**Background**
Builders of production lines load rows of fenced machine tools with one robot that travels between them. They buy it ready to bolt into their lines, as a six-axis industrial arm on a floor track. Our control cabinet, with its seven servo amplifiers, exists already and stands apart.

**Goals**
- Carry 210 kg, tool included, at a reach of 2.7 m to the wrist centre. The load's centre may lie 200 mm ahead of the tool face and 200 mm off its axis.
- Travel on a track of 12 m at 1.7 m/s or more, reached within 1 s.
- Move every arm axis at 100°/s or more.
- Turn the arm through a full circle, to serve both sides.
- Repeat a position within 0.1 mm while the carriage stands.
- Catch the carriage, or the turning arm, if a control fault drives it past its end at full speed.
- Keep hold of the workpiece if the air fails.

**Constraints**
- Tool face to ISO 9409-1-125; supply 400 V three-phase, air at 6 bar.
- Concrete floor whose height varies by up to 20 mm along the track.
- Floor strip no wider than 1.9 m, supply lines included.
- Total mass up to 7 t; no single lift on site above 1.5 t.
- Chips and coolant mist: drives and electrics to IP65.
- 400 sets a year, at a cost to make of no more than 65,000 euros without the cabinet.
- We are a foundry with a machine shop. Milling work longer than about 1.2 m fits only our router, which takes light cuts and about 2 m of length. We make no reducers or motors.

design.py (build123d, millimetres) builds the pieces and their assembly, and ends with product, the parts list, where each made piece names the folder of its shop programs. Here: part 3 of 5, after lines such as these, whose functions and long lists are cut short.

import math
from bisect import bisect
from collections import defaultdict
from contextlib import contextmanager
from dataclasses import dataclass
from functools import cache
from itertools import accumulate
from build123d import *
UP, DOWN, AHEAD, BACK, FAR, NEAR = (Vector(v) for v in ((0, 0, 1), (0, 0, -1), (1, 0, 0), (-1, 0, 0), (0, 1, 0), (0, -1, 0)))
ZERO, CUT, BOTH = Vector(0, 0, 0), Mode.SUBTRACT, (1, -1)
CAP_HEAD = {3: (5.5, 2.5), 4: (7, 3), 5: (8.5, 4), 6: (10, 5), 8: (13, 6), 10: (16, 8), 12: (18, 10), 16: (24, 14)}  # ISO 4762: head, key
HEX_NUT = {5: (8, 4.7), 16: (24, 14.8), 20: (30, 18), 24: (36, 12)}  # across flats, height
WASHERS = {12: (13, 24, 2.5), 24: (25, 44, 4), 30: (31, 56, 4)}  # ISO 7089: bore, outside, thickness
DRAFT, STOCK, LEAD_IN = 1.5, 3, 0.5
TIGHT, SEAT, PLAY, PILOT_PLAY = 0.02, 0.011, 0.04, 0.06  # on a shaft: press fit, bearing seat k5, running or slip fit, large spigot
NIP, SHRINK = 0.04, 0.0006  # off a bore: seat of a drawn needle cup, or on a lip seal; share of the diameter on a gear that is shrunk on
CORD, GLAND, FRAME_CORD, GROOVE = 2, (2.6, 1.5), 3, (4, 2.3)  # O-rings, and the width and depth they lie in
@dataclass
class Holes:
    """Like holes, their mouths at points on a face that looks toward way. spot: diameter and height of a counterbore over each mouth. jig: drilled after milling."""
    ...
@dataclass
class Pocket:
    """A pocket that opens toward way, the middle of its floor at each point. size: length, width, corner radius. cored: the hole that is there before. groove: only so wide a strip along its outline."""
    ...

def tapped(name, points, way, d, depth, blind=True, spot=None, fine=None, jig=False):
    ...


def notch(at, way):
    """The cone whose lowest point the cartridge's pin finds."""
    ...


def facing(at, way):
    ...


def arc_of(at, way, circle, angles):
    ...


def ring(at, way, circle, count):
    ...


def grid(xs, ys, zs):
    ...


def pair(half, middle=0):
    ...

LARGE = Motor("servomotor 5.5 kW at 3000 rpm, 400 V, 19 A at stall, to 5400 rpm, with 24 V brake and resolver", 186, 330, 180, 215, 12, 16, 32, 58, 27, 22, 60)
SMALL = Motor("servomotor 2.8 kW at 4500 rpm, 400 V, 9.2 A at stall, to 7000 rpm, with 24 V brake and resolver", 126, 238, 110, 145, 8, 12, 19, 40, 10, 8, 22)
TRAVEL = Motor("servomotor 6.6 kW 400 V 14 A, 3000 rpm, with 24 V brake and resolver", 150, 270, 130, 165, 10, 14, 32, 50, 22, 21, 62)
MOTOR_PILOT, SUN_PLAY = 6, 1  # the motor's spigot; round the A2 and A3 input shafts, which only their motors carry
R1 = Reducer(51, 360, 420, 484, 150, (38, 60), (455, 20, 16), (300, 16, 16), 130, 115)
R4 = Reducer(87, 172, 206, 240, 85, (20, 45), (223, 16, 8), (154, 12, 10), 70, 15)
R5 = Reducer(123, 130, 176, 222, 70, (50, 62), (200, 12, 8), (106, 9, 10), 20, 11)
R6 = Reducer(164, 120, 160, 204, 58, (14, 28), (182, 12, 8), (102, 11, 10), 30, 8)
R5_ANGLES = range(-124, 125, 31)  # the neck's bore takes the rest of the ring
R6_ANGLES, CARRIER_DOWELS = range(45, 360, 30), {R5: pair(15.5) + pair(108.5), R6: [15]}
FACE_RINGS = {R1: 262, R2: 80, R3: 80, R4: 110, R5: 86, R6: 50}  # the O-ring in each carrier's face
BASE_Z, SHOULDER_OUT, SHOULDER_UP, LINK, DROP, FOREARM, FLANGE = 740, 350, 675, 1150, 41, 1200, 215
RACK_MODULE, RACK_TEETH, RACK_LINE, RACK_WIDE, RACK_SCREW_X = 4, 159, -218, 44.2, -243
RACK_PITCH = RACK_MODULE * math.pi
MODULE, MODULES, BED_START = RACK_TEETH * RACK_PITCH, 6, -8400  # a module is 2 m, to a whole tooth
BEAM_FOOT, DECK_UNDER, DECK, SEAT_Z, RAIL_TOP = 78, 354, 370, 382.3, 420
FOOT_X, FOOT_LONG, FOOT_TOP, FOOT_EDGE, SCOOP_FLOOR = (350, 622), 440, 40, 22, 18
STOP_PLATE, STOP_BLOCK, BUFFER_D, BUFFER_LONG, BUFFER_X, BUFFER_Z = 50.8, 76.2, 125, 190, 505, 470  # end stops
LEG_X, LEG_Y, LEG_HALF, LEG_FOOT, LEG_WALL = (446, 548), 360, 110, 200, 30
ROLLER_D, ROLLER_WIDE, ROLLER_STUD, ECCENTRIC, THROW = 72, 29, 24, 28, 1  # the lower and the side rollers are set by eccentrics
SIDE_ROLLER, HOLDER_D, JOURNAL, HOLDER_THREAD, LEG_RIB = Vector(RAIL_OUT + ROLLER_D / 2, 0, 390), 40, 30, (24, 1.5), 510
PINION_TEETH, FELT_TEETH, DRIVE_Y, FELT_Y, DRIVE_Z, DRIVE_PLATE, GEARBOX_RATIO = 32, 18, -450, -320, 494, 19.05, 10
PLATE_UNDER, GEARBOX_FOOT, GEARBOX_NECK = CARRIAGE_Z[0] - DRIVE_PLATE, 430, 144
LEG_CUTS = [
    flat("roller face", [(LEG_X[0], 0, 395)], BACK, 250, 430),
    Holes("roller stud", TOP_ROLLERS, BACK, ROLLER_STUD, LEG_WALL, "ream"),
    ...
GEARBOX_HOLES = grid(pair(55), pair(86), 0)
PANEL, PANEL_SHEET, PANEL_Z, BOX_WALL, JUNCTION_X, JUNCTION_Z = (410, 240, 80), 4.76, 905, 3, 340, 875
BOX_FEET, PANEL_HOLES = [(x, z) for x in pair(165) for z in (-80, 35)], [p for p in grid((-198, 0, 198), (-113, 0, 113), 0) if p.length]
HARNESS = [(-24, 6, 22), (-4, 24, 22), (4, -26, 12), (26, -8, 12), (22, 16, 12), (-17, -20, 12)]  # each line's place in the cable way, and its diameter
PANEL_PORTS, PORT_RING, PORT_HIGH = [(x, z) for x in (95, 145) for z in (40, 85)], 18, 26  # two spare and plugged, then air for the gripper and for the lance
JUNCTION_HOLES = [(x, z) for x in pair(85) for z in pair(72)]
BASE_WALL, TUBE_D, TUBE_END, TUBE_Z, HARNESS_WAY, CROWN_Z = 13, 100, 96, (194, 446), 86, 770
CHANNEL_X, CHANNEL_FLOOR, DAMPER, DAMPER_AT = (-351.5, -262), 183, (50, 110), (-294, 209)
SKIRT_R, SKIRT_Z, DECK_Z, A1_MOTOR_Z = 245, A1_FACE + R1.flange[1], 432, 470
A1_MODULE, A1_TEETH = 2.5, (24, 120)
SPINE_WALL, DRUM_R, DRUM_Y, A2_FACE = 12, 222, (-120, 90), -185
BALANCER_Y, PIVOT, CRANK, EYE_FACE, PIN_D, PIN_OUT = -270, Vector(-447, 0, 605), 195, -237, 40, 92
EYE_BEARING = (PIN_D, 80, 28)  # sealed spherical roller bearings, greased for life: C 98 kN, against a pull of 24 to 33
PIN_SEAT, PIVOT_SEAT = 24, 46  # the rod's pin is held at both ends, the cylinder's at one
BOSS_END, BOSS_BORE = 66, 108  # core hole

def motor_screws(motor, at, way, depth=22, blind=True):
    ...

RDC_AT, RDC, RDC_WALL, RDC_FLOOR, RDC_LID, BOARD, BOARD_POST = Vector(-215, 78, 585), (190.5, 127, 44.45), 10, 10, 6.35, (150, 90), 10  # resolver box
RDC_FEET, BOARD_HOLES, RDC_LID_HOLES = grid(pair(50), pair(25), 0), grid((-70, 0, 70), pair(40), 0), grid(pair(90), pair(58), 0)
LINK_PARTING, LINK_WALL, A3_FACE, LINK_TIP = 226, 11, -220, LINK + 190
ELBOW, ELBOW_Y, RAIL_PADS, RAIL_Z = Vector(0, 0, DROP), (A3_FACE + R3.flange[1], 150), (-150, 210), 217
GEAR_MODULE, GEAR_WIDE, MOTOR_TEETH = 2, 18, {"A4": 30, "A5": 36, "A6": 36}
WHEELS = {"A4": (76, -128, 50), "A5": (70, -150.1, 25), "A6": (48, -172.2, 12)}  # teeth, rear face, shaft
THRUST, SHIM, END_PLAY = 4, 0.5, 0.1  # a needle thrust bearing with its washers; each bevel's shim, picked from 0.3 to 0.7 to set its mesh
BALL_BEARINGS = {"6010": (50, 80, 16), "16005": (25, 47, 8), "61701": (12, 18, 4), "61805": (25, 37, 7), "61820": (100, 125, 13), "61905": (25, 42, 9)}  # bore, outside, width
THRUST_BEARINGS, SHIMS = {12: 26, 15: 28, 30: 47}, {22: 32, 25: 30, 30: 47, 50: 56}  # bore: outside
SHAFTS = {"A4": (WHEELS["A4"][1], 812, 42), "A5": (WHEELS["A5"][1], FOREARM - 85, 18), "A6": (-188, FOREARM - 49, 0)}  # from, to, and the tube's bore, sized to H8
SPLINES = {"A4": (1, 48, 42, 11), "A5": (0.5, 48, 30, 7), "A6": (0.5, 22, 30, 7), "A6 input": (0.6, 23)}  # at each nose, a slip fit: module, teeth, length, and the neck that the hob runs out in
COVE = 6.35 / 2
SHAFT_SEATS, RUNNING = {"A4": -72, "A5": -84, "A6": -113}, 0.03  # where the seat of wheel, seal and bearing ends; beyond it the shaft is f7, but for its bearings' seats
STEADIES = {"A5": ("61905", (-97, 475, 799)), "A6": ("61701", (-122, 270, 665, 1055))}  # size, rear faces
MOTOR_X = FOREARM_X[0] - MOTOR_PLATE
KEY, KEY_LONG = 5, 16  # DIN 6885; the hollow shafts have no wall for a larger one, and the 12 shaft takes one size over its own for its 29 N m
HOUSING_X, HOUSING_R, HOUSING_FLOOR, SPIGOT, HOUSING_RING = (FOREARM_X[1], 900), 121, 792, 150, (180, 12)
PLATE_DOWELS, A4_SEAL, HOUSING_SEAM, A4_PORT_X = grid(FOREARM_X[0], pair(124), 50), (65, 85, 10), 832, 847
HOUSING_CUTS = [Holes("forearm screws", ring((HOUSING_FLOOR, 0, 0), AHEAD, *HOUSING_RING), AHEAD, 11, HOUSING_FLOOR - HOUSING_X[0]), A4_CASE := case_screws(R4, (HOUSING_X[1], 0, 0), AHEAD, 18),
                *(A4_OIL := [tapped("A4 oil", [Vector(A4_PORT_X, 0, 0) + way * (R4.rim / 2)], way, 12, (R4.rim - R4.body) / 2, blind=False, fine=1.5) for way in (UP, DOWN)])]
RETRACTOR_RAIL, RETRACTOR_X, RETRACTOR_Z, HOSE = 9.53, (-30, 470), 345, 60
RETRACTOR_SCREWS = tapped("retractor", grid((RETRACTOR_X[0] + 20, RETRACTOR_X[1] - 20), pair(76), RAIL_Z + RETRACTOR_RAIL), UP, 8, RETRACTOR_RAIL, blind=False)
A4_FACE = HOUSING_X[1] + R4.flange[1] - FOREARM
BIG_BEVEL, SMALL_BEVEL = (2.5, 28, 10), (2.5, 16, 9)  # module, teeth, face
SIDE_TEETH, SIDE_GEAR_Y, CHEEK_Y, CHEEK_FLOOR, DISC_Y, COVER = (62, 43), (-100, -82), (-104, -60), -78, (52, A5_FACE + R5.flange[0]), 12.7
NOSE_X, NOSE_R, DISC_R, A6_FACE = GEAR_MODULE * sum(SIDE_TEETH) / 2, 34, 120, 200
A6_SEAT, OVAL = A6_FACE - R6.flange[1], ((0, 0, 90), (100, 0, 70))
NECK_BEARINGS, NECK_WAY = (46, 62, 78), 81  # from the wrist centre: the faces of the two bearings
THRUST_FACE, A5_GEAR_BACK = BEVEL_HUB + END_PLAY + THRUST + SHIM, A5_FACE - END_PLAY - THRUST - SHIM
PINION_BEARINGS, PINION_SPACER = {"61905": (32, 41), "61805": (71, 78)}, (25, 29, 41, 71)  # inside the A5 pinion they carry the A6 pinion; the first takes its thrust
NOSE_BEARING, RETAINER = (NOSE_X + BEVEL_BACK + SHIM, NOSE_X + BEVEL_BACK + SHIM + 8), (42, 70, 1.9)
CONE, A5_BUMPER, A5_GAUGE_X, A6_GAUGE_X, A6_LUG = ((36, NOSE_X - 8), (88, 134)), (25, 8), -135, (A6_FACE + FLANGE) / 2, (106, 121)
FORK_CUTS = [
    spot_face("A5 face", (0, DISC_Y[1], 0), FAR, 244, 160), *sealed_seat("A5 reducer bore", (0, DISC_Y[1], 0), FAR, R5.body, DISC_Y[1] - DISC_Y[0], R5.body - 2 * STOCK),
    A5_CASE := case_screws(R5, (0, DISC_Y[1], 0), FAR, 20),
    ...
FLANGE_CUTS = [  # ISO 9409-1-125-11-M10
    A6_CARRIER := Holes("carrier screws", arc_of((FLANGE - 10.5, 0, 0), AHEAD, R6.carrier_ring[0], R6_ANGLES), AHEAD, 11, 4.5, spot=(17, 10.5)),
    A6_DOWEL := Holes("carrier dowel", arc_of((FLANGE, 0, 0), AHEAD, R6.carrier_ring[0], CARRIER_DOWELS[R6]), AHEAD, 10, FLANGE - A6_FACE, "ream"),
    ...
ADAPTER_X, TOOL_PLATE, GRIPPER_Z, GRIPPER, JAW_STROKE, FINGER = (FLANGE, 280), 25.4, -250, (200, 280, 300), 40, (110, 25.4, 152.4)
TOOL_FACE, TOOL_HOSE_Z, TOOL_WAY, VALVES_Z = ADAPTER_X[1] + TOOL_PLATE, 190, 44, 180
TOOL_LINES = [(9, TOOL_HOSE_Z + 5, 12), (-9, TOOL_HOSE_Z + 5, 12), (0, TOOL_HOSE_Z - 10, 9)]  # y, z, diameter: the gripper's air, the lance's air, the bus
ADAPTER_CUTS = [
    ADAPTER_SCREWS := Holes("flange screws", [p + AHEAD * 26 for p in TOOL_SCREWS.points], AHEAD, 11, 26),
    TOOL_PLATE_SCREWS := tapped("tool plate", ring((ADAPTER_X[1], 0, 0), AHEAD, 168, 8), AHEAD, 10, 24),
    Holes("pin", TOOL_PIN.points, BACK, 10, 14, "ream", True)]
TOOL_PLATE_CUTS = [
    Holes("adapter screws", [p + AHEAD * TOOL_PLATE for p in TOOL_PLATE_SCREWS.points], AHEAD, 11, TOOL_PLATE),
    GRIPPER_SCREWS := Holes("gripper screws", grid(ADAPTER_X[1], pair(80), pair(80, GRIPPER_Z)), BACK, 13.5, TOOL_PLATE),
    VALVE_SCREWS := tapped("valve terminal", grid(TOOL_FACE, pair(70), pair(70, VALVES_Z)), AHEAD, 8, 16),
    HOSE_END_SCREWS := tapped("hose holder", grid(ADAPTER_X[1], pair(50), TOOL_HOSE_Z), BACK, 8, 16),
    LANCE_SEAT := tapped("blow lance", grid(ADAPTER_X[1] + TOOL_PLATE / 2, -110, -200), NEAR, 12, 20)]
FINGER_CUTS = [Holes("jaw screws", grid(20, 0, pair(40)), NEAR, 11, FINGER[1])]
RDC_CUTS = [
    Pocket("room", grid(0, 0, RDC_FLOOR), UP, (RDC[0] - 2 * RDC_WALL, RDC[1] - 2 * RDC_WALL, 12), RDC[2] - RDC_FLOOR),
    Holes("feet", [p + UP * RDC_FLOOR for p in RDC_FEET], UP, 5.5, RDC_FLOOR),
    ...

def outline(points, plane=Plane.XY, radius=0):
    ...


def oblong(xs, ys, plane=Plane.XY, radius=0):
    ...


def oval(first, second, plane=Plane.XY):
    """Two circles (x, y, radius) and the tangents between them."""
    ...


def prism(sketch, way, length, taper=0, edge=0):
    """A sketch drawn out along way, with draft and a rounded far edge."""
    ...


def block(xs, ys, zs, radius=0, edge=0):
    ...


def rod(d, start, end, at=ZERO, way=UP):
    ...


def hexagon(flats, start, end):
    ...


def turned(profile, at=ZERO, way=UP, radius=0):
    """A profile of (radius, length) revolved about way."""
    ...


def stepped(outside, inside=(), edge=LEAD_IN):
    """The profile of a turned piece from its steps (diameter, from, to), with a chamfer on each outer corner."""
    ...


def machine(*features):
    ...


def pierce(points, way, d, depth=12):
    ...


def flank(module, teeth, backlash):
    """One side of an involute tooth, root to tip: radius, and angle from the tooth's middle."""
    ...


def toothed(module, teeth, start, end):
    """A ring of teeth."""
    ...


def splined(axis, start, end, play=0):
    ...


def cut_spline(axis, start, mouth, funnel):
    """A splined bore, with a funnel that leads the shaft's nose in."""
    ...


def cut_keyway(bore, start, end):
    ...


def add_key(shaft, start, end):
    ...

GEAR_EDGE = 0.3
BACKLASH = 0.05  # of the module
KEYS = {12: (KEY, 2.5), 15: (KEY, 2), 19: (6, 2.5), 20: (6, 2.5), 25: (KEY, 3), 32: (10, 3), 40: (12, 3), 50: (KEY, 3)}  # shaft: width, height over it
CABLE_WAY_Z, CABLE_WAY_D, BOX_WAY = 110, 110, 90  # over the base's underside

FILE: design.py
def fork_bores():
    """The cored holes: for the A5 reducer, and for the A6 drive."""
    gear_rooms = [rod(GEAR_MODULE * teeth + 2, -170, CHEEK_FLOOR - STOCK, (x, 0, 0), FAR) for x, teeth in zip((0, NOSE_X), SIDE_TEETH)]
    return [rod(R5.body - 2 * STOCK, DISC_Y[0], 170, way=FAR),
            made_of(rod(R6.body - 2 * STOCK, 140 + STOCK, 270, way=AHEAD), rod(40, NOSE_X + STOCK, 150, way=AHEAD), rod(38, -130, 58, (NOSE_X, 0, 0), FAR), *gear_rooms)]


@cache
def fork_casting():
    with BuildPart() as fork:
        add(turned([(0, CONE[0][1]), *CONE, (103, 150), (103, A6_SEAT + STOCK), (0, A6_SEAT + STOCK)], way=AHEAD))
        add(prism(oval((NOSE_X, 0, NOSE_R), (135, 0, NOSE_R + 2), Plane.XZ.offset(70)), FAR, 130))
        add(prism(oval(*OVAL, Plane.XZ.offset(-CHEEK_Y[1])), NEAR, CHEEK_Y[1] - CHEEK_Y[0] + STOCK, edge=2))
        add(prism(oval((0, 0, DISC_R), (96, 0, 72), Plane.XZ.offset(-DISC_Y[0])), FAR, DISC_Y[1] - DISC_Y[0] - 6, edge=10))
        add(turned([(0, 70), (112, 70), (112, DISC_Y[1] + STOCK), (0, DISC_Y[1] + STOCK)], way=FAR))
        add(prism(oval((-100, 0, 24), (A5_GAUGE_X, 0, 13), Plane.XZ.offset(6 - DISC_Y[1])), NEAR, 28))  # zeroing lugs
        add(prism(outline([(132, 85), (A6_SEAT - 2, 85), (A6_SEAT - 2, A6_LUG[0]), *[(A6_GAUGE_X + 12, y) for y in A6_LUG], (157, A6_LUG[1])], Plane.XY.offset(-12)), UP, 24))
        add([rod(A5_BUMPER[0] + 2, 0, 4, holes.points[0], holes.way) for holes in A5_BUMPERS], mode=CUT)
        add(fork_bores(), mode=CUT)
    return fork.part


def make_swivel_fork():
    with BuildPart() as fork:
        add(fork_casting())
        machine(*FORK_CUTS)
    return fork.part


COVER_EDGE = 5
COVER_CUTS = [Holes("screws", [p + NEAR * 9 for p in COVER_SCREWS.points], NEAR, 6.6, 9, spot=(11, COVER - 9)),
              COVER_PLUG := tapped("grease plugs", grid((52, 140), CHEEK_Y[0] - COVER, 0), NEAR, 12, COVER, blind=False, fine=1.5)]


def make_gear_cover():
    with BuildPart() as cover:
        add(prism(oval(*OVAL, Plane.XZ.offset(-CHEEK_Y[0])), NEAR, COVER, edge=COVER_EDGE))
        machine(*COVER_CUTS)
    return cover.part


def make_bearing_retainer():
    with BuildPart() as plate:
        add(facing((NOSE_BEARING[1], 0, 0), AHEAD) * sleeve(*RETAINER[:2], 0, RETAINER[2]))
        pierce(RETAINER_SCREWS.points, AHEAD, 4.5)
    return plate.part


# ---------------------------------------------------------------- turned pieces: outer and inner steps of diameter, from, to
WRIST_HOUSING = ([(SPIGOT - PILOT_PLAY, HOUSING_X[0] - 5, HOUSING_X[0]), (2 * HOUSING_R + 1, HOUSING_X[0], HOUSING_SEAM), (R4.rim, HOUSING_SEAM, HOUSING_X[1])],
                 [(76, HOUSING_X[0] - 5, HOUSING_FLOOR - A4_SEAL[2]), (A4_SEAL[1], HOUSING_FLOOR - A4_SEAL[2], HOUSING_FLOOR),
                 (R4.body, HOUSING_FLOOR, HOUSING_X[1] - GLAND[1]), (R4.body + 2 * GLAND[0], HOUSING_X[1] - GLAND[1], HOUSING_X[1])])
CENTRING = 80  # H7, of ISO 9409-1-125
TOOL_FLANGE = ([(R6.bore - PLAY, A6_FACE - 3, A6_FACE), (160, A6_FACE, FLANGE)], [(10.5, A6_FACE - 3, FLANGE - 8), (CENTRING, FLANGE - 8, FLANGE)])
TOOL_ADAPTER = ([(CENTRING - PLAY, FLANGE - 6, FLANGE), (200, FLANGE, FLANGE + 25), (190, FLANGE + 25, ADAPTER_X[1])], [(40, FLANGE - 6, FLANGE + 26), (146, FLANGE + 26, ADAPTER_X[1])])
A5_CAP = ([(R5.rim, 0, 12), (182, 12, 20)], [(R5.body + 2 * GLAND[0], 0, GLAND[1]), (R5.body, GLAND[1], 10), (10.2, 10, 20)])
CAP_CUTS = [Holes("screws", ring((0, 0, 12), UP, *R5.case_ring[:2]), UP, 9, 12), CAP_PLUG := tapped("oil plug", grid(0, 0, 20), UP, 12, 10, blind=False)]
# Each pin stops 0.5 short of its seat's floor, so that its screw clamps the eye bearing and the spacer
BALANCER_PIN, PIVOT_PIN = (([(PIN_D - PLAY, 0.5 - sunk, 47), (52 - PLAY, 47, PIN_OUT)], [(17, 0.5 - sunk, PIN_OUT)]) for sunk in (PIN_SEAT, PIVOT_SEAT))
PIN_SPACER = ([(51, 0, 19)], [(PIN_D + 0.1, 0, 19)])
CABLE_TUBE = ([(TUBE_D + TIGHT, TUBE_Z[0], DECK_Z - 4), (TUBE_END + 0.09, DECK_Z - 4, TUBE_Z[1])], [(88.9, *TUBE_Z)])
NECK_LONG = -NECK_BEARINGS[2] - A4_FACE - 0.05
NECK_SPACER = ([(NECK_WAY - 0.3, 0, NECK_LONG - 3), (78, NECK_LONG - 3, NECK_LONG)], [(73, 0, NECK_LONG)])
SLEEVE = ([(45 - PLAY, 34, -CHEEK_Y[1]), (48 + 4 * TIGHT, -CHEEK_Y[1], -CHEEK_FLOOR), (56, -CHEEK_FLOOR, 81.8)], [(32, 34, THRUST_FACE), (21, THRUST_FACE, 81.8)])


def turned_piece(steps, *features, way=UP):
    with BuildPart() as piece:
        add(turned(stepped(*steps), way=way))
        machine(*features)
    return piece.part


def make_wrist_housing():
    return turned_piece(WRIST_HOUSING, *HOUSING_CUTS, way=AHEAD)


def make_tool_flange():
    return turned_piece(TOOL_FLANGE, *FLANGE_CUTS, way=AHEAD)


def make_tool_adapter():
    return turned_piece(TOOL_ADAPTER, *ADAPTER_CUTS, way=AHEAD)


def make_a5_cap():
    return turned_piece(A5_CAP, *CAP_CUTS)


def make_balancer_pin():
    return turned_piece(BALANCER_PIN)


def make_pivot_pin():
    return turned_piece(PIVOT_PIN)


def make_pin_spacer():
    return turned_piece(PIN_SPACER)


def make_cable_tube():
    return turned_piece(CABLE_TUBE)


def make_neck_spacer():
    return turned_piece(NECK_SPACER)


def make_bearing_sleeve():
    return turned_piece(SLEEVE)


# ---------------------------------------------------------------- gears and shafts
@dataclass(frozen=True)
class Gear:
    """A keyed spur gear: teeth from z = 0 to width, its hub below; a tooth and the keyway lie on +x. With a hub it has a set screw, without one it is shrunk on."""
    module: float
    teeth: int
    width: float
    bore: float
    hub: tuple = None

    @property
    def steps(self):
        hub = [(self.hub[0], -self.hub[1], 0)] if self.hub else []
        bore = (self.bore, hub[0][1], self.width) if hub else (round(self.bore * (1 - SHRINK), 3), 0, self.width)
        return hub + [(self.module * (self.teeth + 2), 0, self.width)], [bore]

    @property
    def set_screw(self):
        """In the hub, a quarter turn from the key."""
        wall = (self.hub[0] - self.bore) / 2
        return tapped("set screw", grid(0, self.hub[0] / 2, 11 - self.hub[1]), FAR, 8 if wall > 8 else 6, wall, blind=False)


GEARS = {
    "Track pinion": Gear(RACK_MODULE, PINION_TEETH, 36, 40),
    "A1 pinion": Gear(A1_MODULE, A1_TEETH[0], 24, LARGE.shaft, (50, 70)),
    **{f"{axis} pinion": Gear(GEAR_MODULE, MOTOR_TEETH[axis], GEAR_WIDE, SMALL.shaft, (32, x - MOTOR_X - 5)) for axis, (_, x, _) in WHEELS.items()},
    **{f"{axis} wheel": Gear(GEAR_MODULE, teeth, GEAR_WIDE, shaft) for axis, (teeth, _, shaft) in WHEELS.items()},
    "Side wheel": Gear(GEAR_MODULE, SIDE_TEETH[0], GEAR_WIDE, 15),
    "Side pinion": Gear(GEAR_MODULE, SIDE_TEETH[1], GEAR_WIDE, 15)}
SHAFT_SIZES = {  # diameter, bore, from, to, middles of the keys
    **{f"{axis} shaft": (WHEELS[axis][2], bore, start, end, (WHEELS[axis][1] + GEAR_WIDE / 2,)) for axis, (start, end, bore) in SHAFTS.items()},
    "Cross shaft": (15, 0, 22, -SIDE_GEAR_Y[0], (34, -sum(SIDE_GEAR_Y) / 2))}


def spur_gear(name):
    gear = GEARS[name]
    with BuildPart() as piece:
        outside, inside = gear.steps
        add(turned(stepped([*outside[:-1], (gear.module * (gear.teeth - 2.5) - 1, 0, gear.width)], inside, GEAR_EDGE)))
        cut_keyway(gear.bore, *inside[0][1:])
        if gear.hub:
            machine(gear.set_screw)
        add(toothed(gear.module, gear.teeth, 0, gear.width), clean=False)
    return piece.part


def key_seats(name):
    d, *_, keys = SHAFT_SIZES[name]
    sunk = KEY - KEYS[d][1]
    return Pocket("key seats", grid(keys, d / 2 - sunk, 0), FAR, (KEY_LONG, KEY, KEY / 2), sunk + 0.5)


def steady_spans(axis):
    """The two faces of each bearing along a shaft."""
    size, xs = STEADIES.get(axis, (None, ()))
    return [(x, x + BALL_BEARINGS[size][2]) for x in xs]


def shaft_steps(name):
    """Seats and plain lengths by turns: diameter, from, to."""
    d, _, start, end, _ = SHAFT_SIZES[name]
    if not (seat_end := SHAFT_SEATS.get(name[:2])):
        return [(d + SEAT, start, end)]
    ends = [start, seat_end, *[x for rear, front in steady_spans(name[:2]) if rear > seat_end for x in (rear - 5, front + 5)], end]
    return [(d - RUNNING if k % 2 else d + SEAT, *span) for k, span in enumerate(zip(ends, ends[1:]))]


def spline_neck(axis):
    """Diameter, from, to; a cove lies beyond each end."""
    module, teeth, long, neck = SPLINES[axis]
    front = SHAFTS[axis][1] - long - COVE
    return module * (teeth - 2.5) - 0.3, front - neck, front


def keyed_shaft(name):
    d, bore, start, end, _ = SHAFT_SIZES[name]
    with BuildPart() as shaft:
        add([rod(*step, way=AHEAD) for step in shaft_steps(name)])
        ends = shaft.edges().filter_by(GeomType.CIRCLE).sort_by(Axis.X)
        chamfer([ends[0], ends[-1]], GEAR_EDGE)
        if (axis := name[:2]) in SPLINES:
            neck, back, nose = spline_neck(axis)
            add(rod(d + 2, nose, end, way=AHEAD) - facing(ZERO, AHEAD) * splined(axis, nose, end), mode=CUT)
            revolve(oblong((back - COVE, nose + COVE), (neck / 2, d), radius=COVE), Axis.X, mode=CUT)
        if bore:
            r = bore / 2
            add(turned([(0, start), (r + GEAR_EDGE, start), (r, start + 1), (r, end - 1), (r + GEAR_EDGE, end), (0, end)], way=AHEAD), mode=CUT)
        machine(key_seats(name))
    return shaft.part


def make_track_pinion():
    return spur_gear("Track pinion")


def make_a1_pinion():
    return spur_gear("A1 pinion")


def make_a4_pinion():
    return spur_gear("A4 pinion")


def make_a5_pinion():
    return spur_gear("A5 pinion")


def make_a6_pinion():
    return spur_gear("A6 pinion")


def make_a4_wheel():
    return spur_gear("A4 wheel")


def make_a5_wheel():
    return spur_gear("A5 wheel")


def make_a6_wheel():
    return spur_gear("A6 wheel")


def make_side_wheel():
    return spur_gear("Side wheel")


def make_side_pinion():
    return spur_gear("Side pinion")


def make_a4_shaft():
    return keyed_shaft("A4 shaft")


def make_a5_shaft():
    return keyed_shaft("A5 shaft")


def make_a6_shaft():
    return keyed_shaft("A6 shaft")


def make_cross_shaft():
    return keyed_shaft("Cross shaft")

# ---------------------------------------------------------------- tool and resolver box
def make_tool_plate():
    with BuildPart() as plate:
        extrude(oblong(pair(110), (-360, 275), Plane.YZ.offset(ADAPTER_X[1]), 25), TOOL_PLATE, dir=AHEAD)
        pierce([(TOOL_FACE, 0, TOOL_HOSE_Z)], AHEAD, TOOL_WAY, 30)
        machine(*TOOL_PLATE_CUTS)
    return plate.part


FINGER_GROOVE = Pocket("gripping groove", grid(75, 6, 0), NEAR, (36, FINGER[2] + 30, 10), 6)


def make_finger():
    with BuildPart() as finger:
        add(block((0, FINGER[0]), (0, FINGER[1]), pair(FINGER[2] / 2)))
        machine(FINGER_GROOVE, *FINGER_CUTS)
    return finger.part


def make_resolver_box():
    with BuildPart() as box:
        add(block(pair(RDC[0] / 2), pair(RDC[1] / 2), (0, RDC[2])))
        machine(*RDC_CUTS)
    return box.part


LID_CUTS = [Holes("screws", [p + UP * RDC_LID for p in RDC_LID_HOLES], UP, 4.5, RDC_LID)]


def make_resolver_lid():
    with BuildPart() as lid:
        add(block(pair(RDC[0] / 2), pair(RDC[1] / 2), (0, RDC_LID), 3))
        machine(*LID_CUTS)
    return lid.part


def make_resolver_board():
    with BuildPart() as board:
        add(block(pair(BOARD[0] / 2), pair(BOARD[1] / 2), (0, 1.6)))
        pierce(BOARD_HOLES, UP, 3.2)
    return board.part


# ---------------------------------------------------------------- bought parts
def made_of(*solids, less=(), features=()):
    with BuildPart() as part:
        add(list(solids))
        if less:
            add(list(less), mode=CUT)
        machine(*features)
    return part.part


def sleeve(bore, outside, start, end):
    return turned([(bore / 2, start), (outside / 2, start), (outside / 2, end), (bore / 2, end)])


def make_cap_screw(d, length):
    head, key = CAP_HEAD[d]
    return made_of(rod(d, -length, 0), rod(head, 0, d), less=[hexagon(key, 0.45 * d, d)])


def make_set_screw(d):
    return made_of(turned(stepped([(d, -d, 0)], edge=0.6)), less=[hexagon(d / 2, -0.4 * d, 0)])


def make_thrust_bearing(bore):
    """The cage of needles and its two washers are one"""
    return sleeve(bore + 0.1, THRUST_BEARINGS[bore], 0, THRUST)


def make_shim(bore):
    return sleeve(bore + 0.1, SHIMS[bore] - 0.1, 0, SHIM)


def make_button_screw(d, length, head, key):
    high = 0.55 * d
    return made_of(turned([(0, -length), (d / 2, -length), (d / 2, 0), (head / 2, 0), (0.45 * head, 0.42 * high), (0.24 * head, high), (0, high)]), less=[hexagon(key, 0.2 * d, d)])


def make_base_bolt():
    return made_of(rod(24, -120, 0), hexagon(36, 0, 15))


def make_nut(d):
    return made_of(hexagon(HEX_NUT[d][0], 0, HEX_NUT[d][1]), less=[rod(d, 0, 30)])


def make_washer(d):
    bore, outside, thick = WASHERS[d]
    return sleeve(bore, outside, 0, thick)


def make_dowel(d, length):
    return turned(stepped([(d, 0, length)], edge=d / 10))


def make_key():
    return prism(oval(*[(x, 0, KEY / 2) for x in pair((KEY_LONG - KEY) / 2)]), UP, KEY)


def make_anchor():
    """With its washer and nut; the length in the floor is left off"""
    return made_of(rod(16, -SCOOP_FLOOR, 24), rod(44, 0, 4), hexagon(24, 4, 18))


def make_levelling_stud():
    """Its collar is drawn tight on the floor plate; the beam is levelled and clamped between two nuts."""
    return made_of(rod(20, 8, 160), hexagon(30, FOOT_TOP, FOOT_TOP + 12))


def make_end_buffer():
    return made_of(turned(stepped([(BUFFER_D, 0, BUFFER_LONG)], edge=8)), rod(12, -22, 0))


def make_axis_buffer(d, long, thread):
    return made_of(turned(stepped([(d, 0, long)], edge=1)), rod(thread, -thread - 1, 0))


def make_crash_damper():
    return made_of(turned(stepped([(DAMPER[0], 0, DAMPER[1] - 10), (DAMPER[0] - 6, DAMPER[1] - 10, DAMPER[1])], edge=1.5)), rod(12, -16, 0))


def make_o_ring(bore):
    return Solid.make_torus((bore + CORD) / 2, CORD / 2)


def make_frame_seal(groove):
    """An O-ring as it lies in its groove, whose floor is at z = 0."""
    length, width, radius = groove.size
    path = oblong(pair((length - groove.groove) / 2), pair((width - groove.groove) / 2), Plane.XY.offset(groove.height / 2), radius - groove.groove / 2).wire()
    with BuildPart() as seal:
        with BuildSketch(Plane(path @ 0, x_dir=UP, z_dir=path % 0)):
            Circle(FRAME_CORD / 2)
        sweep(path=path)
    return seal.part


def make_grommet(hole, long):
    r = hole / 2
    return turned([(r - 5, -long), (r - 1, -long), (r + 0.8, 2 - long), (r + 0.8, 0), (r + 5, 0), (r + 5, 3), (r - 3, 3), (r - 5, 1)])


def make_harness_grommet():
    r = BOX_WAY / 2
    return made_of(turned([(0, -14), (r - 1, -14), (r + 2.2, -10), (r + 2.2, 0), (r + 6, 0), (r + 6, 3), (0, 3)]), less=[rod(d, -14, 3, (x, y, 0)) for x, y, d in HARNESS])


BOX_GROOVE = Pocket("seal groove", grid(0, 0, -GROOVE[1]), UP, (PANEL[0] - 26, PANEL[1] - 26, 12), GROOVE[1], groove=GROOVE[0])
PANEL_SCREWS = tapped("panel", PANEL_HOLES, UP, 6, 14)


def make_connector_box():
    """Its rim lies at z = 0."""
    wide, high, deep = PANEL
    room = [block(pair(wide / 2 - less), pair(high / 2 - less), zs, 5) for less, zs in ((BOX_WALL, (BOX_WALL - deep, -19)), (20, (-20, 0)))]
    holes = [rod(d, -deep, 5 - deep, p) for d, points in ((5.5, BOX_FEET), (BOX_WAY, [(0, BASE_Z + CABLE_WAY_Z - PANEL_Z)])) for p in points]
    return made_of(block(pair(wide / 2), pair(high / 2), (-deep, 0), 6), less=room + holes, features=[BOX_GROOVE, PANEL_SCREWS])


def make_earth_stud():
    """With its toothed washer, ring lug and nut."""
    return made_of(rod(6, -8, 18), rod(14, 0, 4), hexagon(10, 4, 10))


STUD_LONG, ELBOW_HIGH, ELBOW_OUT = 49.5, 13, 17
STUD_PORT = tapped("grease port", grid(0, 0, -STUD_LONG), DOWN, 10, 10, fine=1)


def make_roller_stud(*collar):
    """NUKR 72: the shoulder at z = 0, the stud below; a way leads from its tapped end to the rollers."""
    middle = 1 + ROLLER_WIDE / 2
    return made_of(rod(ROLLER_STUD, -STUD_LONG, 0), rod(44, 0, 0.9), rod(34, 0, 30.5), rod(44, ROLLER_WIDE + 1.1, 30.5), *collar,
                   less=[rod(4, -STUD_LONG, middle + 3), rod(3, 0, 20, UP * middle, AHEAD)], features=[STUD_PORT])


def make_eccentric_roller_stud():
    return make_roller_stud(rod(ECCENTRIC - PLAY, -22, 0, (THROW, 0, 0)))


def make_roller_ring():
    return turned(stepped([(ROLLER_D, 1, 1 + ROLLER_WIDE)], [(34.05, 1, 1 + ROLLER_WIDE)], 1))


def make_side_roller_hub():
    """A groove in its bore and a hole lead grease to the rollers."""
    middle = ROLLER_WIDE / 2
    return made_of(make_grooved_ring(JOURNAL, ROLLER_D, ROLLER_WIDE, outer=False), less=[rod(JOURNAL + 1.5, *pair(2, middle)), rod(3, 0, ROLLER_D, UP * middle, AHEAD)])


def make_side_roller_ring():
    return made_of(make_grooved_ring(JOURNAL, ROLLER_D, ROLLER_WIDE, outer=True), less=[rod(ROLLER_D + 2, *pair(0.5, z)) for z in (0, ROLLER_WIDE)])


def make_grease_nipple():
    return made_of(rod(10, -8, 0), hexagon(14, 0, 5), turned([(0, 5), (10, 5), (10, 18), (0, 18)], radius=3))


def make_grease_elbow():
    """The tube enters along +x."""
    side = UP * ELBOW_HIGH
    return made_of(rod(10, -7, 0), hexagon(13, 0, 6), rod(12, 6, ELBOW_HIGH + 6), rod(9, 0, ELBOW_OUT, side, AHEAD), less=[rod(5, -7, ELBOW_HIGH + 3), rod(4, 0, ELBOW_OUT, side, AHEAD)])


TRACK_CABLE, CABLE_DROP = 20, 70


def make_cable_clamp():
    """The cable runs along x."""
    centre = UP * CABLE_DROP
    return made_of(rod(8, -14, CABLE_DROP), hexagon(13, 0, 7), rod(TRACK_CABLE + 10, -10, 10, centre, AHEAD), block(pair(8), pair(26), pair(3, CABLE_DROP)), less=[rod(TRACK_CABLE, -11, 11, centre, AHEAD)])


def make_wiper():
    return made_of(block((LEG_X[0] - 32, LEG_X[0]), pair(7.5), (RAIL_TOP + 0.1, 488), 2), less=[rod(6.6, 0, 40, (LEG_X[0], 0, p.Z), BACK) for p in WIPER_SCREWS.points[:2]])


GEARBOX_MOTOR = motor_screws(TRAVEL, (GEARBOX_NECK, 0, DRIVE_Z), AHEAD, 18, False)


def make_gearbox_case():
    axis = (0, 0, DRIVE_Z)
    return made_of(block(pair(75), pair(70), (GEARBOX_FOOT, PLATE_UNDER), 18), block(pair(75), pair(99), (PLATE_UNDER - 14, PLATE_UNDER), 12), rod(110, 0, GEARBOX_NECK, axis, AHEAD), rod(96, -78, 78, axis, FAR),
                   prism(oblong(pair(TRAVEL.side / 2), pair(TRAVEL.side / 2, axis[2]), Plane.YZ.offset(GEARBOX_NECK), 12), BACK, 18),
                   less=[rod(55.05, GEARBOX_FOOT, 470), rod(12, GEARBOX_FOOT, DRIVE_Z, AHEAD * INPUT_SCREWS["track"].points[0].Z), rod(TRAVEL.pilot, GEARBOX_NECK - MOTOR_PILOT - 1, GEARBOX_NECK, axis, AHEAD), rod(60.05, 28, GEARBOX_NECK, axis, AHEAD), *[rod(11, 500, 600, p) for p in GEARBOX_HOLES]], features=[GEARBOX_MOTOR])


def make_gearbox_output():
    with BuildPart() as shaft:
        add([rod(40 + TIGHT, 384, 420), rod(55, 420, 469.9)])
        add_key(40, 387, 417)
    return shaft.part


def socket_screw(hub, mouth):
    """The set screw that holds a gearbox's input on its motor's shaft."""
    return tapped("set screw", grid(0, -hub / 2, mouth - 28), NEAR, 8, (hub - LARGE.shaft) / 2, blind=False)


INPUT_MOUTHS = {"track": GEARBOX_NECK - 6, "A2": DRUM_Y[1] - A2_FACE - 8, "A3": ELBOW_Y[1] - A3_FACE - 8}
INPUT_SCREWS = {axis: socket_screw(60 if axis == "track" else 50, mouth) for axis, mouth in INPUT_MOUTHS.items()}


def keyed_socket(steps, bore, start, end, screws):
    """A slip fit on the motor's shaft, with a set screw."""
    with BuildPart() as socket:
        add(turned(stepped(steps)))
        add(rod(bore + TIGHT + PLAY, start, end), mode=CUT)
        cut_keyway(bore, start, end)
        machine(*screws)
    return socket.part


def make_gearbox_input():
    return keyed_socket([(60, 28.1, INPUT_MOUTHS["track"])], TRAVEL.shaft, GEARBOX_NECK - TRAVEL.shaft_length - 1, INPUT_MOUTHS["track"], screws=[INPUT_SCREWS["track"]])


def make_lubricator():
    return made_of(block(pair(40), pair(82), (-8, 0), 8), block(pair(40), pair(55), (-60, 0), 10), turned([(0, -135), (38, -135), (38, -50), (0, -50)], radius=8), less=[rod(9, -9, 0, p) for p in grid(0, pair(70), 0)])


def make_felt_axle():
    return made_of(rod(12, 383, PLATE_UNDER + 16), hexagon(24, 424.2, PLATE_UNDER), rod(22, 383, 385.8))


def make_felt_pinion():
    return made_of(sleeve(12.08, 60, 386, 416), sleeve(12.08, 24, 416, 424), toothed(RACK_MODULE, FELT_TEETH, 386, 416))


def motor_stations(motor):
    """Where the stator, the brake and the resolver end."""
    return [round(-motor.length * share) for share in (0.53, 0.78, 1)]


def motor_shell(motor, start, end):
    half, relief = motor.side / 2 - 1, motor.circle / math.sqrt(8) - CAP_HEAD[motor.screw][0] / 2 - 3
    corner = [Vector(half, relief - 6), Vector(relief + 3, relief - 3), Vector(relief - 3, relief + 3), Vector(relief - 6, half)]
    return prism(outline([p.rotate(Axis.Z, a) for a in range(0, 360, 90) for p in corner], Plane.XY.offset(end)), DOWN, end - start)


def make_stator(motor):
    end = motor_stations(motor)[0]
    return made_of(block(pair(motor.side / 2), pair(motor.side / 2), (-motor.flange, 0), 12), motor_shell(motor, end + 1.5, -motor.flange), rod(motor.pilot - PLAY, end, MOTOR_PILOT),
                   less=[rod(motor.side / 2 + 2, end + 12, -24), rod(motor.shaft + 6.05, end, MOTOR_PILOT), rod(motor.pilot - 20, 3, MOTOR_PILOT), sleeve(motor.side / 2, 0.8 * motor.side, -36, -24), sleeve(motor.side / 2, 0.8 * motor.side, end + 12, end + 24),
                         *[rod(motor.screw * 1.12, -motor.flange, 0, p) for p in ring(ZERO, UP, motor.circle, 4)]])


def make_rotor(motor):
    stator, brake, end = motor_stations(motor)
    with BuildPart() as rotor:
        add([rod(motor.shaft + TIGHT, end + 16, motor.shaft_length), rod(motor.shaft + 6, stator, 5), rod(motor.side / 2, stator + 12.1, -24.1), rod(0.6 * motor.side, brake + 14, brake + 22), rod(motor.shaft + 14, end + 18, brake - 6)])
        add_key(motor.shaft, 12, motor.shaft_length - 3)
    return rotor.part


def make_brake(motor):
    stator, brake, _ = motor_stations(motor)
    return made_of(motor_shell(motor, brake + 1.5, stator), rod(motor.pilot, brake, stator), less=[rod(motor.shaft + 2, brake, stator), rod(0.6 * motor.side + 4, brake + 13.7, brake + 22.3)])


def motor_sockets(motor):
    """The mouths of the power and the resolver socket."""
    return grid(pair(motor.side / 5), 0, -motor.length - 18)


def make_resolver(motor):
    _, brake, end = motor_stations(motor)
    heads = grid(pair(motor.side / 5), pair(motor.side / 2 - 8), end + 14)  # of the cover's screws
    return made_of(motor_shell(motor, end + 14, brake), turned([(0, end), (0.4 * motor.side, end), (0.4 * motor.side, brake), (0, brake)], radius=5), *[rod(26, 0, 20, p) for p in motor_sockets(motor)],
                   *[rod(CAP_HEAD[5][0], -5, 0, p) for p in heads], less=[rod(motor.shaft + 15, end + 12, brake), *[Pos(p) * hexagon(CAP_HEAD[5][1], -5, -2) for p in heads]])


def reducer_seats(unit):
    """The main bearings' section, and where the seal and the two bearings start."""
    size = round(0.3 * (unit.body - unit.carrier))
    return size, 7, 13, unit.length - size


def carrier_holes(unit):
    circle, count, thread = unit.carrier_ring
    if unit is R5:
        return Holes("through bolts", arc_of((0, 0, unit.length - 16), UP, circle, R5_ANGLES), UP, 11, unit.length - 16, spot=(17, 16))
    return tapped("output", arc_of(ZERO, DOWN, circle, R6_ANGLES) if unit is R6 else ring(ZERO, DOWN, circle, count), DOWN, thread, 2 * thread)


def make_reducer_case(unit):
    (size, seal, front, rear), (start, end), (circle, count, thread) = reducer_seats(unit), unit.flange, unit.case_ring
    race, pilot = unit.carrier + 2 * size, unit.body - PILOT_PLAY
    steps = [(pilot, seal, start), (unit.rim, start, end), (pilot, end, unit.length)], [(race, seal, front + size), (unit.carrier + 8, front + size, rear), (race, rear, unit.length)]
    with BuildPart() as case:
        add(turned_piece(steps, Holes("case screws", ring((0, 0, end), UP, circle, count), UP, 1.1 * thread, end - start)))
        if unit is R4:  # the zeroing notch, on a pad as high as the screws' heads
            add(rod(12, start - thread, start, AHEAD * circle / 2))
            machine(notch((circle / 2, 0, start - thread), DOWN))
    return case.part


def make_reducer_carrier(unit):
    """Cranks and lobed discs are one with the carrier"""
    size, _, front, rear = reducer_seats(unit)
    d, middle = unit.carrier - PLAY, (front + size + rear) / 2
    ends = (6, front + size + 0.05, middle - 1, middle + 1, rear - 0.05, unit.length)
    steps = [(unit.carrier - PILOT_PLAY, 0, 5), (d - 3, 5, 6)] + [(d + 7 * (k % 2), *span) for k, span in enumerate(zip(ends, ends[1:]))], [(unit.bore, 0, unit.length)]
    dowels = Holes("dowels", arc_of(ZERO, DOWN, unit.carrier_ring[0], CARRIER_DOWELS.get(unit, ())), DOWN, 10, 11, "ream", True)
    grooves = [sleeve(FACE_RINGS[unit], FACE_RINGS[unit] + 2 * GLAND[0], 0, GLAND[1]), *[rod(*A4_INPUT_RACE)] * (unit is R4)]
    return made_of(turned(stepped(*steps)), less=grooves, features=[carrier_holes(unit), dowels])


def make_reducer_bearing(unit):
    """Rings and balls are one"""
    size = reducer_seats(unit)[0]
    return sleeve(unit.carrier, unit.carrier + 2 * size, 0, size)


def make_lip_seal(bore, outside, wide=6):
    a, b, wall = bore / 2, (outside + NIP) / 2, min((outside - bore) / 6, 2)
    return turned([(a + wall / 2, 0), (b, 0), (b, wide), (b - wall, wide), (b - wall, 2), (a + 1.25 * wall, 2), (a + wall, wide - 1), (a - 0.45 * wall, wide - 1), (a + wall / 4, 2)])


def make_reducer_seal(unit):
    return make_lip_seal(unit.carrier - PLAY, unit.carrier + 2 * reducer_seats(unit)[0])


def make_centre_gear():
    face = (R1.length + 2, R1.length + 22)
    return made_of(sleeve(TUBE_D + 2, R1.bore - PLAY, 20, face[0]), sleeve(TUBE_D + 14, A1_MODULE * (A1_TEETH[1] - 3), *face), sleeve(125 - TIGHT, 142, face[1], face[1] + 13), toothed(A1_MODULE, A1_TEETH[1], *face))


def make_input_shaft(unit, axis):
    mouth, floor = INPUT_MOUTHS[axis], INPUT_MOUTHS[axis] + 7 - LARGE.shaft_length
    return keyed_socket([(unit.bore - SUN_PLAY, 10, floor - 12), (50, floor - 12, mouth)], LARGE.shaft, floor, mouth, screws=[INPUT_SCREWS[axis]])


A4_INNER_SEAL, A4_INPUT_RACE = (58, R4.bore, 6), (82, 40, 60)


def make_a4_input():
    """Its hub reaches back through the wrist housing's seal. The bearing that locates it in the carrier is one with it"""
    mouth, (race, start, end) = 170, A4_INPUT_RACE
    journal = [(R4.bore - PLAY, 12, start + PLAY), (race - PLAY, start + PLAY, end - PLAY), (R4.bore - PLAY, end - PLAY, R4.length)]
    with BuildPart() as socket:
        add(turned(stepped([(A4_INNER_SEAL[0], 4, 12), *journal, (A4_SEAL[0], R4.length, mouth)], [(42, 4, mouth)])))
        cut_spline("A4", mouth - 38, mouth, 6)
    return socket.part


def make_a6_input():
    return made_of(rod(R6.bore - PLAY, 4, 46.5), splined("A6 input", 46.5, 73))


def make_stub_input(steps, shaft, key):
    with BuildPart() as stub:
        add([rod(*step) for step in steps])
        add_key(shaft, *key)
    return stub.part


def make_bevel(module, teeth, face, hub, bore, recess=(), floor=0):
    """A mitre gear, its apex at the origin. hub and recess: diameter, and where it ends. bore: a keyed diameter, or the axis whose spline it has, down to floor."""
    pitch, slant = module * teeth / 2, math.sqrt(2)
    toe, heel = 1 - face / (pitch * slant), [(pitch + module / slant, pitch - module / slant), (pitch - 1.5 * module, pitch + 1.5 * module)]
    side = []
    for r, angle in flank(module, teeth * slant, 2 * BACKLASH * module):
        out = (r - pitch * slant) / slant * 1.01
        side.append(((pitch + out) / (pitch - out), angle * slant))
    star = [(slope, a + 2 * math.pi * k / teeth) for k in range(teeth) for slope, a in [(s, -a) for s, a in side] + side[::-1]]
    cone = Solid.make_loft([Wire.make_polygon([(z * s * math.cos(a), z * s * math.sin(a), z) for s, a in star]) for z in (0.5 * pitch, 1.3 * pitch)], ruled=True)
    with BuildPart() as gear:
        add(turned([(0, toe * heel[1][1]), *[(toe * r, toe * z) for r, z in heel[::-1]], *heel, (0, heel[1][1])]))
        add(cone, mode=Mode.INTERSECT)
        add([rod(d + SEAT, heel[1][1] - 1, end) for d, end in hub])
        if bore in SPLINES:
            cut_spline(bore, floor, hub[-1][1], hub[-1][0] / 7)
        else:
            add(rod(bore, 0, 100), mode=CUT)
            cut_keyway(bore, 0, 100)
        for d, end in recess:
            add(rod(d, 0, end), mode=CUT)
    return gear.part


def make_a5_bevel_pinion():
    """Its bore has a seat with a shoulder for each bearing of the A6 pinion."""
    (front, (_, shoulder)), (rear, (start, end)) = ((BALL_BEARINGS[size][1], span) for size, span in PINION_BEARINGS.items())
    return make_bevel(*BIG_BEVEL, [(56, NECK_BEARINGS[0] - SHIM), (50, NECK_BEARINGS[2]), (44, end + 36)], "A5", [(front - TIGHT, shoulder), (rear + 1, start), (rear - TIGHT, end), (rear - 3, end + 6)])


def make_splined_bevel():
    (start, _), (_, end) = PINION_BEARINGS.values()
    return make_bevel(*SMALL_BEVEL, [(SHIMS[25], start - SHIM), (25, end)], "A6", floor=end - 34)


def make_bearing_ring(bore, outside, wide, outer):
    split = round(bore + 0.32 * (outside - bore), 1)
    return sleeve(split + 0.06, outside, 0, wide) if outer else sleeve(bore, split, 0, wide)


def make_grooved_ring(bore, outside, wide, outer):
    """The row of balls is one with the inner ring"""
    gap = 0.03 * outer
    land, track = (round(bore + share * (outside - bore), 1) / 2 + gap for share in (0.32, 0.7))
    race = [(land, 0), (land, wide / 4 - gap), (track, wide / 4 - gap), (track, 3 * wide / 4 + gap), (land, 3 * wide / 4 + gap), (land, wide)]
    return turned([*race, *[((outside if outer else bore) / 2, z) for z in (wide, 0)]])


def make_ball_ring(size, outer):
    return make_grooved_ring(*BALL_BEARINGS[size], outer)


def make_needle_bearing(bore, outside, wide):
    """Cup and needles are one"""
    return sleeve(bore + 0.05, outside + TIGHT, 0, wide)


ACCUMULATORS = tapped("accumulators", grid(298, 0, pair(102)), BACK, 20, 18)
EYE_HALF, COLLARS = 30, [(86, 80, 102), (94, 272, 294), (86, 294, 368)]  # half the width of eye and manifold; diameter, from, to
GAUGE_PORT, BREATHER_PORT = tapped("gauge", grid(322, -EYE_HALF, 72), NEAR, 12, 12), tapped("breather", grid(91, 0, -43), DOWN, 10, 16, blind=False)
FILL_PORTS = [tapped("drain", grid(330, -EYE_HALF, -68), NEAR, 12, 12), tapped("bleed", grid(330, 0, 135), UP, 12, 12)]


def make_balancer_cylinder():
    """The eye's bearing is pressed to a shoulder that touches its outer ring only."""
    shoulder = -EYE_BEARING[2] / 2
    eye_bore = [rod(d, start, EYE_HALF, way=FAR) for d, start in ((62, -EYE_HALF), (68, shoulder - 2), (EYE_BEARING[1], shoulder))]
    return made_of(rod(140, *pair(EYE_HALF), way=FAR), rod(58, 50, 90, way=AHEAD), rod(70, 90, 400, way=AHEAD), *[rod(*collar, way=AHEAD) for collar in COLLARS], block((298, 346), pair(EYE_HALF), pair(135), 6),
                   less=[*eye_bore, rod(55, 75, 370, way=AHEAD), rod(36.06, 360, 400, way=AHEAD)], features=[ACCUMULATORS, GAUGE_PORT, BREATHER_PORT, *FILL_PORTS])


def make_balancer_rod():
    return made_of(rod(EYE_BEARING[1] + 26, -15, 15, way=FAR), rod(28, 30, 70, way=BACK), rod(48, 50, 85, way=BACK), rod(36, 60, 500, way=BACK), rod(54.94, 480, 520, way=BACK), less=[rod(EYE_BEARING[1], -20, 20, way=FAR)])


def make_accumulator():
    with BuildPart() as shell:
        with BuildSketch(Plane.XZ):
            with Locations((0, 104)):
                Ellipse(63, 84)
            add(oblong((-80, 0), (0, 200)), mode=CUT)
        revolve(axis=Axis.Z)
        add([rod(20, -15, 0), hexagon(36, 0, 34), rod(32, 175, 196), rod(128, 100, 108)])
    return shell.part


def make_gauge():
    return made_of(rod(12, -10, 0), hexagon(17, 0, 18), rod(50, 18, 40), less=[rod(44, 38, 40)])


def make_core_cap():
    r = BOSS_BORE / 2
    return turned([(0, 0), (r - 4, 0), (r - 4, -9), (r - 1, -9), (r + 0.8, -7), (r + 0.8, 0), (r + 5, 0), (r + 4, 3), (0, 3)])


def make_oil_plug():
    return made_of(rod(12, -9, 0), rod(18, 0, 4), less=[hexagon(6, -2, 4)])


def make_taper_plug():
    return made_of(rod(12, -10, 0), less=[hexagon(6, -5, 0)])


def make_cartridge(reach):
    """The gauge presses its sprung pin out by up to 12, into the notch."""
    return made_of(rod(4, -reach, 0), rod(10, -12, 0), hexagon(13, 0, 6), rod(15, 6, 18))


def make_spacer(d, length):
    """Male below, female above."""
    return made_of(hexagon(CAP_HEAD[d][0], 0, length), rod(d, -d - 2, 0), less=[rod(d, length - 2 * d - 1, length)])


def make_gland():
    return made_of(rod(20, -9, 0), hexagon(24, 0, 6), turned([(0, 5), (11.5, 5), (11.5, 18), (8.5, 24), (0, 24)]), less=[rod(14, -9, 24)])


def make_junction_box():
    return made_of(block(pair(98), pair(82), (0, 4), 8), block(pair(108), pair(60), (0, 62), 12), block(pair(104), pair(56), (60, 66), 10), block(pair(108), pair(60), (64, 88), 12, 6),
                   less=[block(pair(100), pair(52), (4, 82), 8), block(pair(70), pair(26), (86.5, 88), 8), *[rod(9, 83, 88, p) for p in grid(pair(92), pair(44), 0)], *[rod(6.6, 0, 4, p) for p in JUNCTION_HOLES]])


def make_heavy_plug():
    return made_of(block(pair(62), pair(22), (0, 5), 5), block(pair(46), pair(21), (0, 62), 6, 5), block(pair(20), pair(25), (12, 26), 3), block(pair(37), pair(14), (-18, 0), 3), rod(30, 60, 80, (-18, 0, 0)),
                   less=[rod(5.5, 0, 5, p) for p in grid(pair(54), 0, 0)])


def make_coupling():
    """An O-ring in its flange seals it on the panel."""
    return made_of(rod(16, -22, 0), rod(PORT_RING + 9, 0, 3), hexagon(22, 3, 9), rod(19, 9, PORT_HIGH), less=[rod(9, -22, PORT_HIGH), sleeve(PORT_RING, PORT_RING + 2 * GLAND[0], 0, GLAND[1])])


def make_blanking_plug():
    return turned(stepped([(9 + TIGHT, -18, 0), (14, 0, 8)]))


def make_hose_clamp():
    centre = (0, 0, HOSE / 2 + 16)
    return made_of(block(pair(20), pair(61), (0, 10), 6), block(pair(16), pair(26), (0, 30)), rod(HOSE + 22, -20, 20, centre, AHEAD), block(pair(12), pair(14), (HOSE, HOSE + 38), 3),
                   less=[rod(HOSE + 1, -21, 21, centre, AHEAD), *[rod(9, 0, 10, p) for p in grid(0, pair(50), 0)]])


CLAMP_HIGH = 46


def make_post_clamp(*rings):
    """Split rings on a post; rings: hose diameter and height."""
    hoops, bores = ([rod(d + more, -half, half, (0, 0, z), AHEAD) for d, z in rings] for more, half in ((22, 20), (1, 21)))
    return made_of(block(pair(61), pair(20), (0, 10), 8), block(pair(18), pair(18), (0, rings[-1][1]), 4), *hoops, less=bores + [rod(9, 0, 10, p) for p in grid(pair(50), 0, 0)])


def make_hose_holder():
    return made_of(block(pair(61), pair(40), (0, 10), 12), rod(HOSE + 18, 0, 50), less=[rod(TOOL_WAY, 0, 9), rod(HOSE + 1, 8, 50), *[rod(9, 0, 10, p) for p in grid(pair(50), 0, 0)]])


def make_field_box():
    return made_of(block(pair(30), pair(61), (0, 10), 6), block(pair(75), pair(38), (4, 52), 8, 5), *[rod(16, 50, 66, p) for p in grid((-48, -16, 16, 48), pair(16), 0)], less=[rod(9, 0, 10, p) for p in grid(0, pair(50), 0)])


def make_retractor():
    foot, centre, (start, end) = RAIL_Z + RETRACTOR_RAIL, (0, 0, RETRACTOR_Z), RETRACTOR_X
    ribs = [(r, x + step) for x in range(start + 40, end - 40, 20) for r, step in ((49, 0), (55, 4), (55, 12), (49, 16))]
    tube = turned([(HOSE / 2 + 2, start), (64, start), (64, start + 40), *ribs, (49, end - 40), (64, end - 40), (64, end), (44, end + 25), (HOSE / 2 + 2, end + 25), (HOSE / 2 + 2, end - 20), (45, end - 20), (45, start + 20), (HOSE / 2 + 2, start + 20)], centre, AHEAD)
    feet = [b for x in (start + 20, end - 20) for b in (block(pair(18, x), pair(88), (foot, foot + 8), 6), block(pair(16, x), pair(40), (foot, RETRACTOR_Z - 47)))]
    return made_of(tube, *feet, less=[rod(9, 0, 8, p) for p in RETRACTOR_SCREWS.points])


def make_retractor_spring():
    """The room that its coils take"""
    return sleeve(HOSE + 12, HOSE + 24, RETRACTOR_X[0] + 20, RETRACTOR_X[1] - 20)


GRIPPER_FEET = tapped("feet", grid(0, pair(80), pair(80)), BACK, 12, 22)
GRIPPER_PORTS = tapped("ports", grid(110, pair(30), GRIPPER[2] / 2), UP, 10, 10)
JAW_SLIDE, JAW_OUT = 70, 125
JAW_SCREWS = tapped("finger", grid(GRIPPER[0] + 21, JAW_OUT - 25, pair(40)), NEAR, 10, 25, blind=False)


def make_gripper_case():
    long, wide, high = GRIPPER
    ways = [sorted((s * (JAW_OUT - JAW_SLIDE - JAW_STROKE), s * JAW_OUT)) for s in BOTH]
    slots = [block(xs, ys, pair(half)) for ys in ways for xs, half in (((long - 34.04, long - 13.96), 75.04), ((long - 20, long), 60.04))]
    return made_of(prism(oblong(pair(wide / 2), pair(high / 2), Plane.YZ, 16), AHEAD, long, edge=6), less=slots + [block((25, long - 45), pair(4, y), pair(high / 2 - 40)) for y in pair(wide / 2)], features=[GRIPPER_FEET, GRIPPER_PORTS])


def make_gripper_jaw():
    long, ys = GRIPPER[0], (JAW_OUT - JAW_SLIDE, JAW_OUT)
    return made_of(block((long - 34, long - 14), ys, pair(75)), block((long - 20, long + 1), ys, pair(60)), block((long, long + 42), (JAW_OUT - 25, JAW_OUT), pair(60)), features=[JAW_SCREWS])


def make_air_fitting(d, high):
    return made_of(rod(10, -8, 0), hexagon(17, 0, 10), rod(d, 10, high))


SUPPLY = Vector(TOOL_LINES[0][0], TOOL_LINES[0][1] - VALVES_Z, 26)
SWITCH_PORT = tapped("pressure switch", grid(60, SUPPLY.Y, SUPPLY.Z), AHEAD, 10, 11)


def make_valve_terminal():
    """The gripper's air enters a gallery in the base, ahead of every valve; the pressure switch closes its end. The ways on to the valves are left out"""
    valves = [block(pair(58), pair(10, y), (30, 105), 3, 2) for y in range(-48, 49, 24)]
    gallery = [rod(9, -6, SUPPLY.Z, SUPPLY, DOWN), rod(8, 0, 60, SUPPLY, AHEAD)]
    return made_of(block(pair(82), pair(82), (0, 8), 8), block(pair(60), pair(80), (0, 48), 5), *valves, less=gallery + [rod(9, 0, 8, p) for p in grid(pair(70), pair(70), 0)], features=[SWITCH_PORT])


def make_blow_lance():
    down = Vector(0, -1).rotate(Axis.Z, -15)
    return made_of(rod(12, -16, 0), hexagon(19, 0, 42), hexagon(28, 40, 72), Solid.make_cylinder(11, 280, Plane((0, 0, 56), z_dir=down)), Solid.make_cylinder(7, 320, Plane((0, 0, 56), z_dir=down)))


# ---------------------------------------------------------------- laying out copies, joints and the order of assembly
places, bodies, joins, joints, couples, order = defaultdict(list), defaultdict(list), [], [], [], []
benches, screw_sizes, o_rings = [order], {}, {}


def on(frame, at, way=UP):
    return frame * facing(at, way).location


def spot(frame, at=ZERO):
    return (frame * Pos(Vector(at))).position


def aim(frame, way=UP):
    return spot(frame, way) - spot(frame)


def numbers(vector):
    return [round(v, 6) for v in vector]


def lay(piece, body, *frames):
    """Adds copies to a body, and gives their names."""
    names = [f"{piece}-{len(places[piece]) + k + 1}" for k in range(len(frames))]
    places[piece] += frames
    bodies[body] += names
    return names


def put(names, way, travel=400, **how):
    benches[-1].append({"put": list(names), **(how or {"from": numbers(way), "travel": travel})})
    return names


@contextmanager
def aside(group, way, travel=400, **how):
    benches.append(steps := [])
    yield
    benches.pop()
    benches[-1].append({"group": group, "steps": steps})
    put([f"@{group}"], way, travel, **how)


def at_holes(piece, body, frame, holes, lift=0, travel=200):
    return put(lay(piece, body, *[on(frame, p + holes.way * lift, holes.way) for p in holes.points]), aim(frame, holes.way), travel)


def from_side(piece, body, frame, holes, lift, travel):
    """Bolts under an overhang: each comes in toward the axis, then goes down its hole."""
    for p in holes.points:
        outward = (p - holes.way * p.dot(holes.way)).normalized()
        put(lay(piece, body, on(frame, p + holes.way * lift, holes.way)), None, path=[numbers(aim(frame, holes.way) * travel), numbers(aim(frame, outward) * 600)])


def cap_screw(d, length):
    screw_sizes[name := f"Screw M{d}x{length}"] = (d, length)
    return name


def screw(body, frame, holes, length, lift=0, d=None):
    """Cap screws at these holes, their heads lift above the mouths."""
    return at_holes(cap_screw(d or holes.d, length), body, frame, holes, lift, length + 30)


def press(a, *others):
    """Also for shrink fits, and for the transition fits of keys, dowels and bearing rings"""
    joins.extend([a[0], name, "press"] for names in others for name in names)


def hinge(name, parent, frame, moves=None, **more):
    joints.append({"name": name, "type": "hinge", "on": parent, "moves": moves or name, "at": numbers(spot(frame)), "axis": numbers(aim(frame)), **more})


def follow(name, drive, ratio, follower, driver, **more):
    couples.append({"follows": name, "drive": drive, "ratio": ratio, "between": [follower[0], driver[0]], **more})


def mesh(frame, teeth, mate, mate_teeth, contact):
    """Turns a gear about its z until it meshes with its mate at the contact point; gives its place and the ratio."""
    own, other = (spot(f.inverse(), contact) for f in (frame, mate))
    sense = math.copysign(1, aim(frame, UP.cross(own)).dot(aim(mate, UP.cross(other))))
    angle, mate_angle = (math.degrees(math.atan2(p.Y, p.X)) for p in (own, other))
    return frame * Rot(0, 0, angle - (180 + sense * mate_angle * mate_teeth) / teeth), sense * mate_teeth / teeth


def on_rack(x, y, teeth):
    return Pos(x, y, 0) * Rot(0, 0, 180 + ((y - BED_START) / RACK_PITCH - 0.5) % 1 * 360 / teeth)


def lay_motor(size, body, axis, frame, turn=None):
    """A motor at frame, its rotor on a hinge of its own; gives stator, rotor, brake and resolver."""
    hinge(f"{axis} motor", body, frame)
    motors[axis] = (size, body, frame, names := [n for part in ("stator", "rotor", "brake", "resolver") for n in lay(f"{size} {part}", *((f"{axis} motor", turn or frame) if part == "rotor" else (body, frame)))])
    return names


def lay_reducer(axis, unit, frame, case_frame, case_body, carrier_frame, carrier_body):
    """Gives carrier, case, main bearings and seal."""
    _, seal, *races = reducer_seats(unit)
    case = case_frame * frame
    return (lay(f"{axis} carrier", carrier_body, carrier_frame * frame) + lay(f"{axis} case", case_body, case)
            + lay(f"{axis} main bearing", case_body, *[case * Pos(0, 0, z) for z in races]) + lay(f"{axis} seal", case_body, case * Pos(0, 0, seal)))


def lay_bearing(size, outer_body, inner_body, frame):
    return lay(f"Bearing {size} outer", outer_body, frame), lay(f"Bearing {size} inner", inner_body, frame)


def o_ring(bore):
    o_rings[name := f"O-ring {bore}"] = bore
    return name


def put_o_ring(bore, body, frame):
    """In the step whose mouth lies at frame; z points into it."""
    return put(lay(o_ring(bore), body, frame * Pos(0, 0, GLAND[1] / 2)), aim(frame, DOWN), 40)


def put_face_ring(unit, body, frame):
    put_o_ring(FACE_RINGS[unit], body, frame)


def put_plugs(body, frame, ports):
    for holes in ports:
        if holes.kind == "tap":
            at_holes("Taper plug", body, frame, holes, travel=30)


def put_set_screw(body, frame, hole):
    at_holes(f"Set screw M{hole.d}", body, frame, hole, hole.d - hole.depth + TIGHT / 2, 60)


def put_pinion(axis, rotor):
    gear, body = GEARS[f"{axis} pinion"], f"{axis} motor"
    frame = rotor * Pos(0, 0, 5 + gear.hub[1])
    pinion = put(lay(f"{axis} pinion", body, frame), aim(frame), 100)
    put_set_screw(body, frame, gear.set_screw)
    return pinion
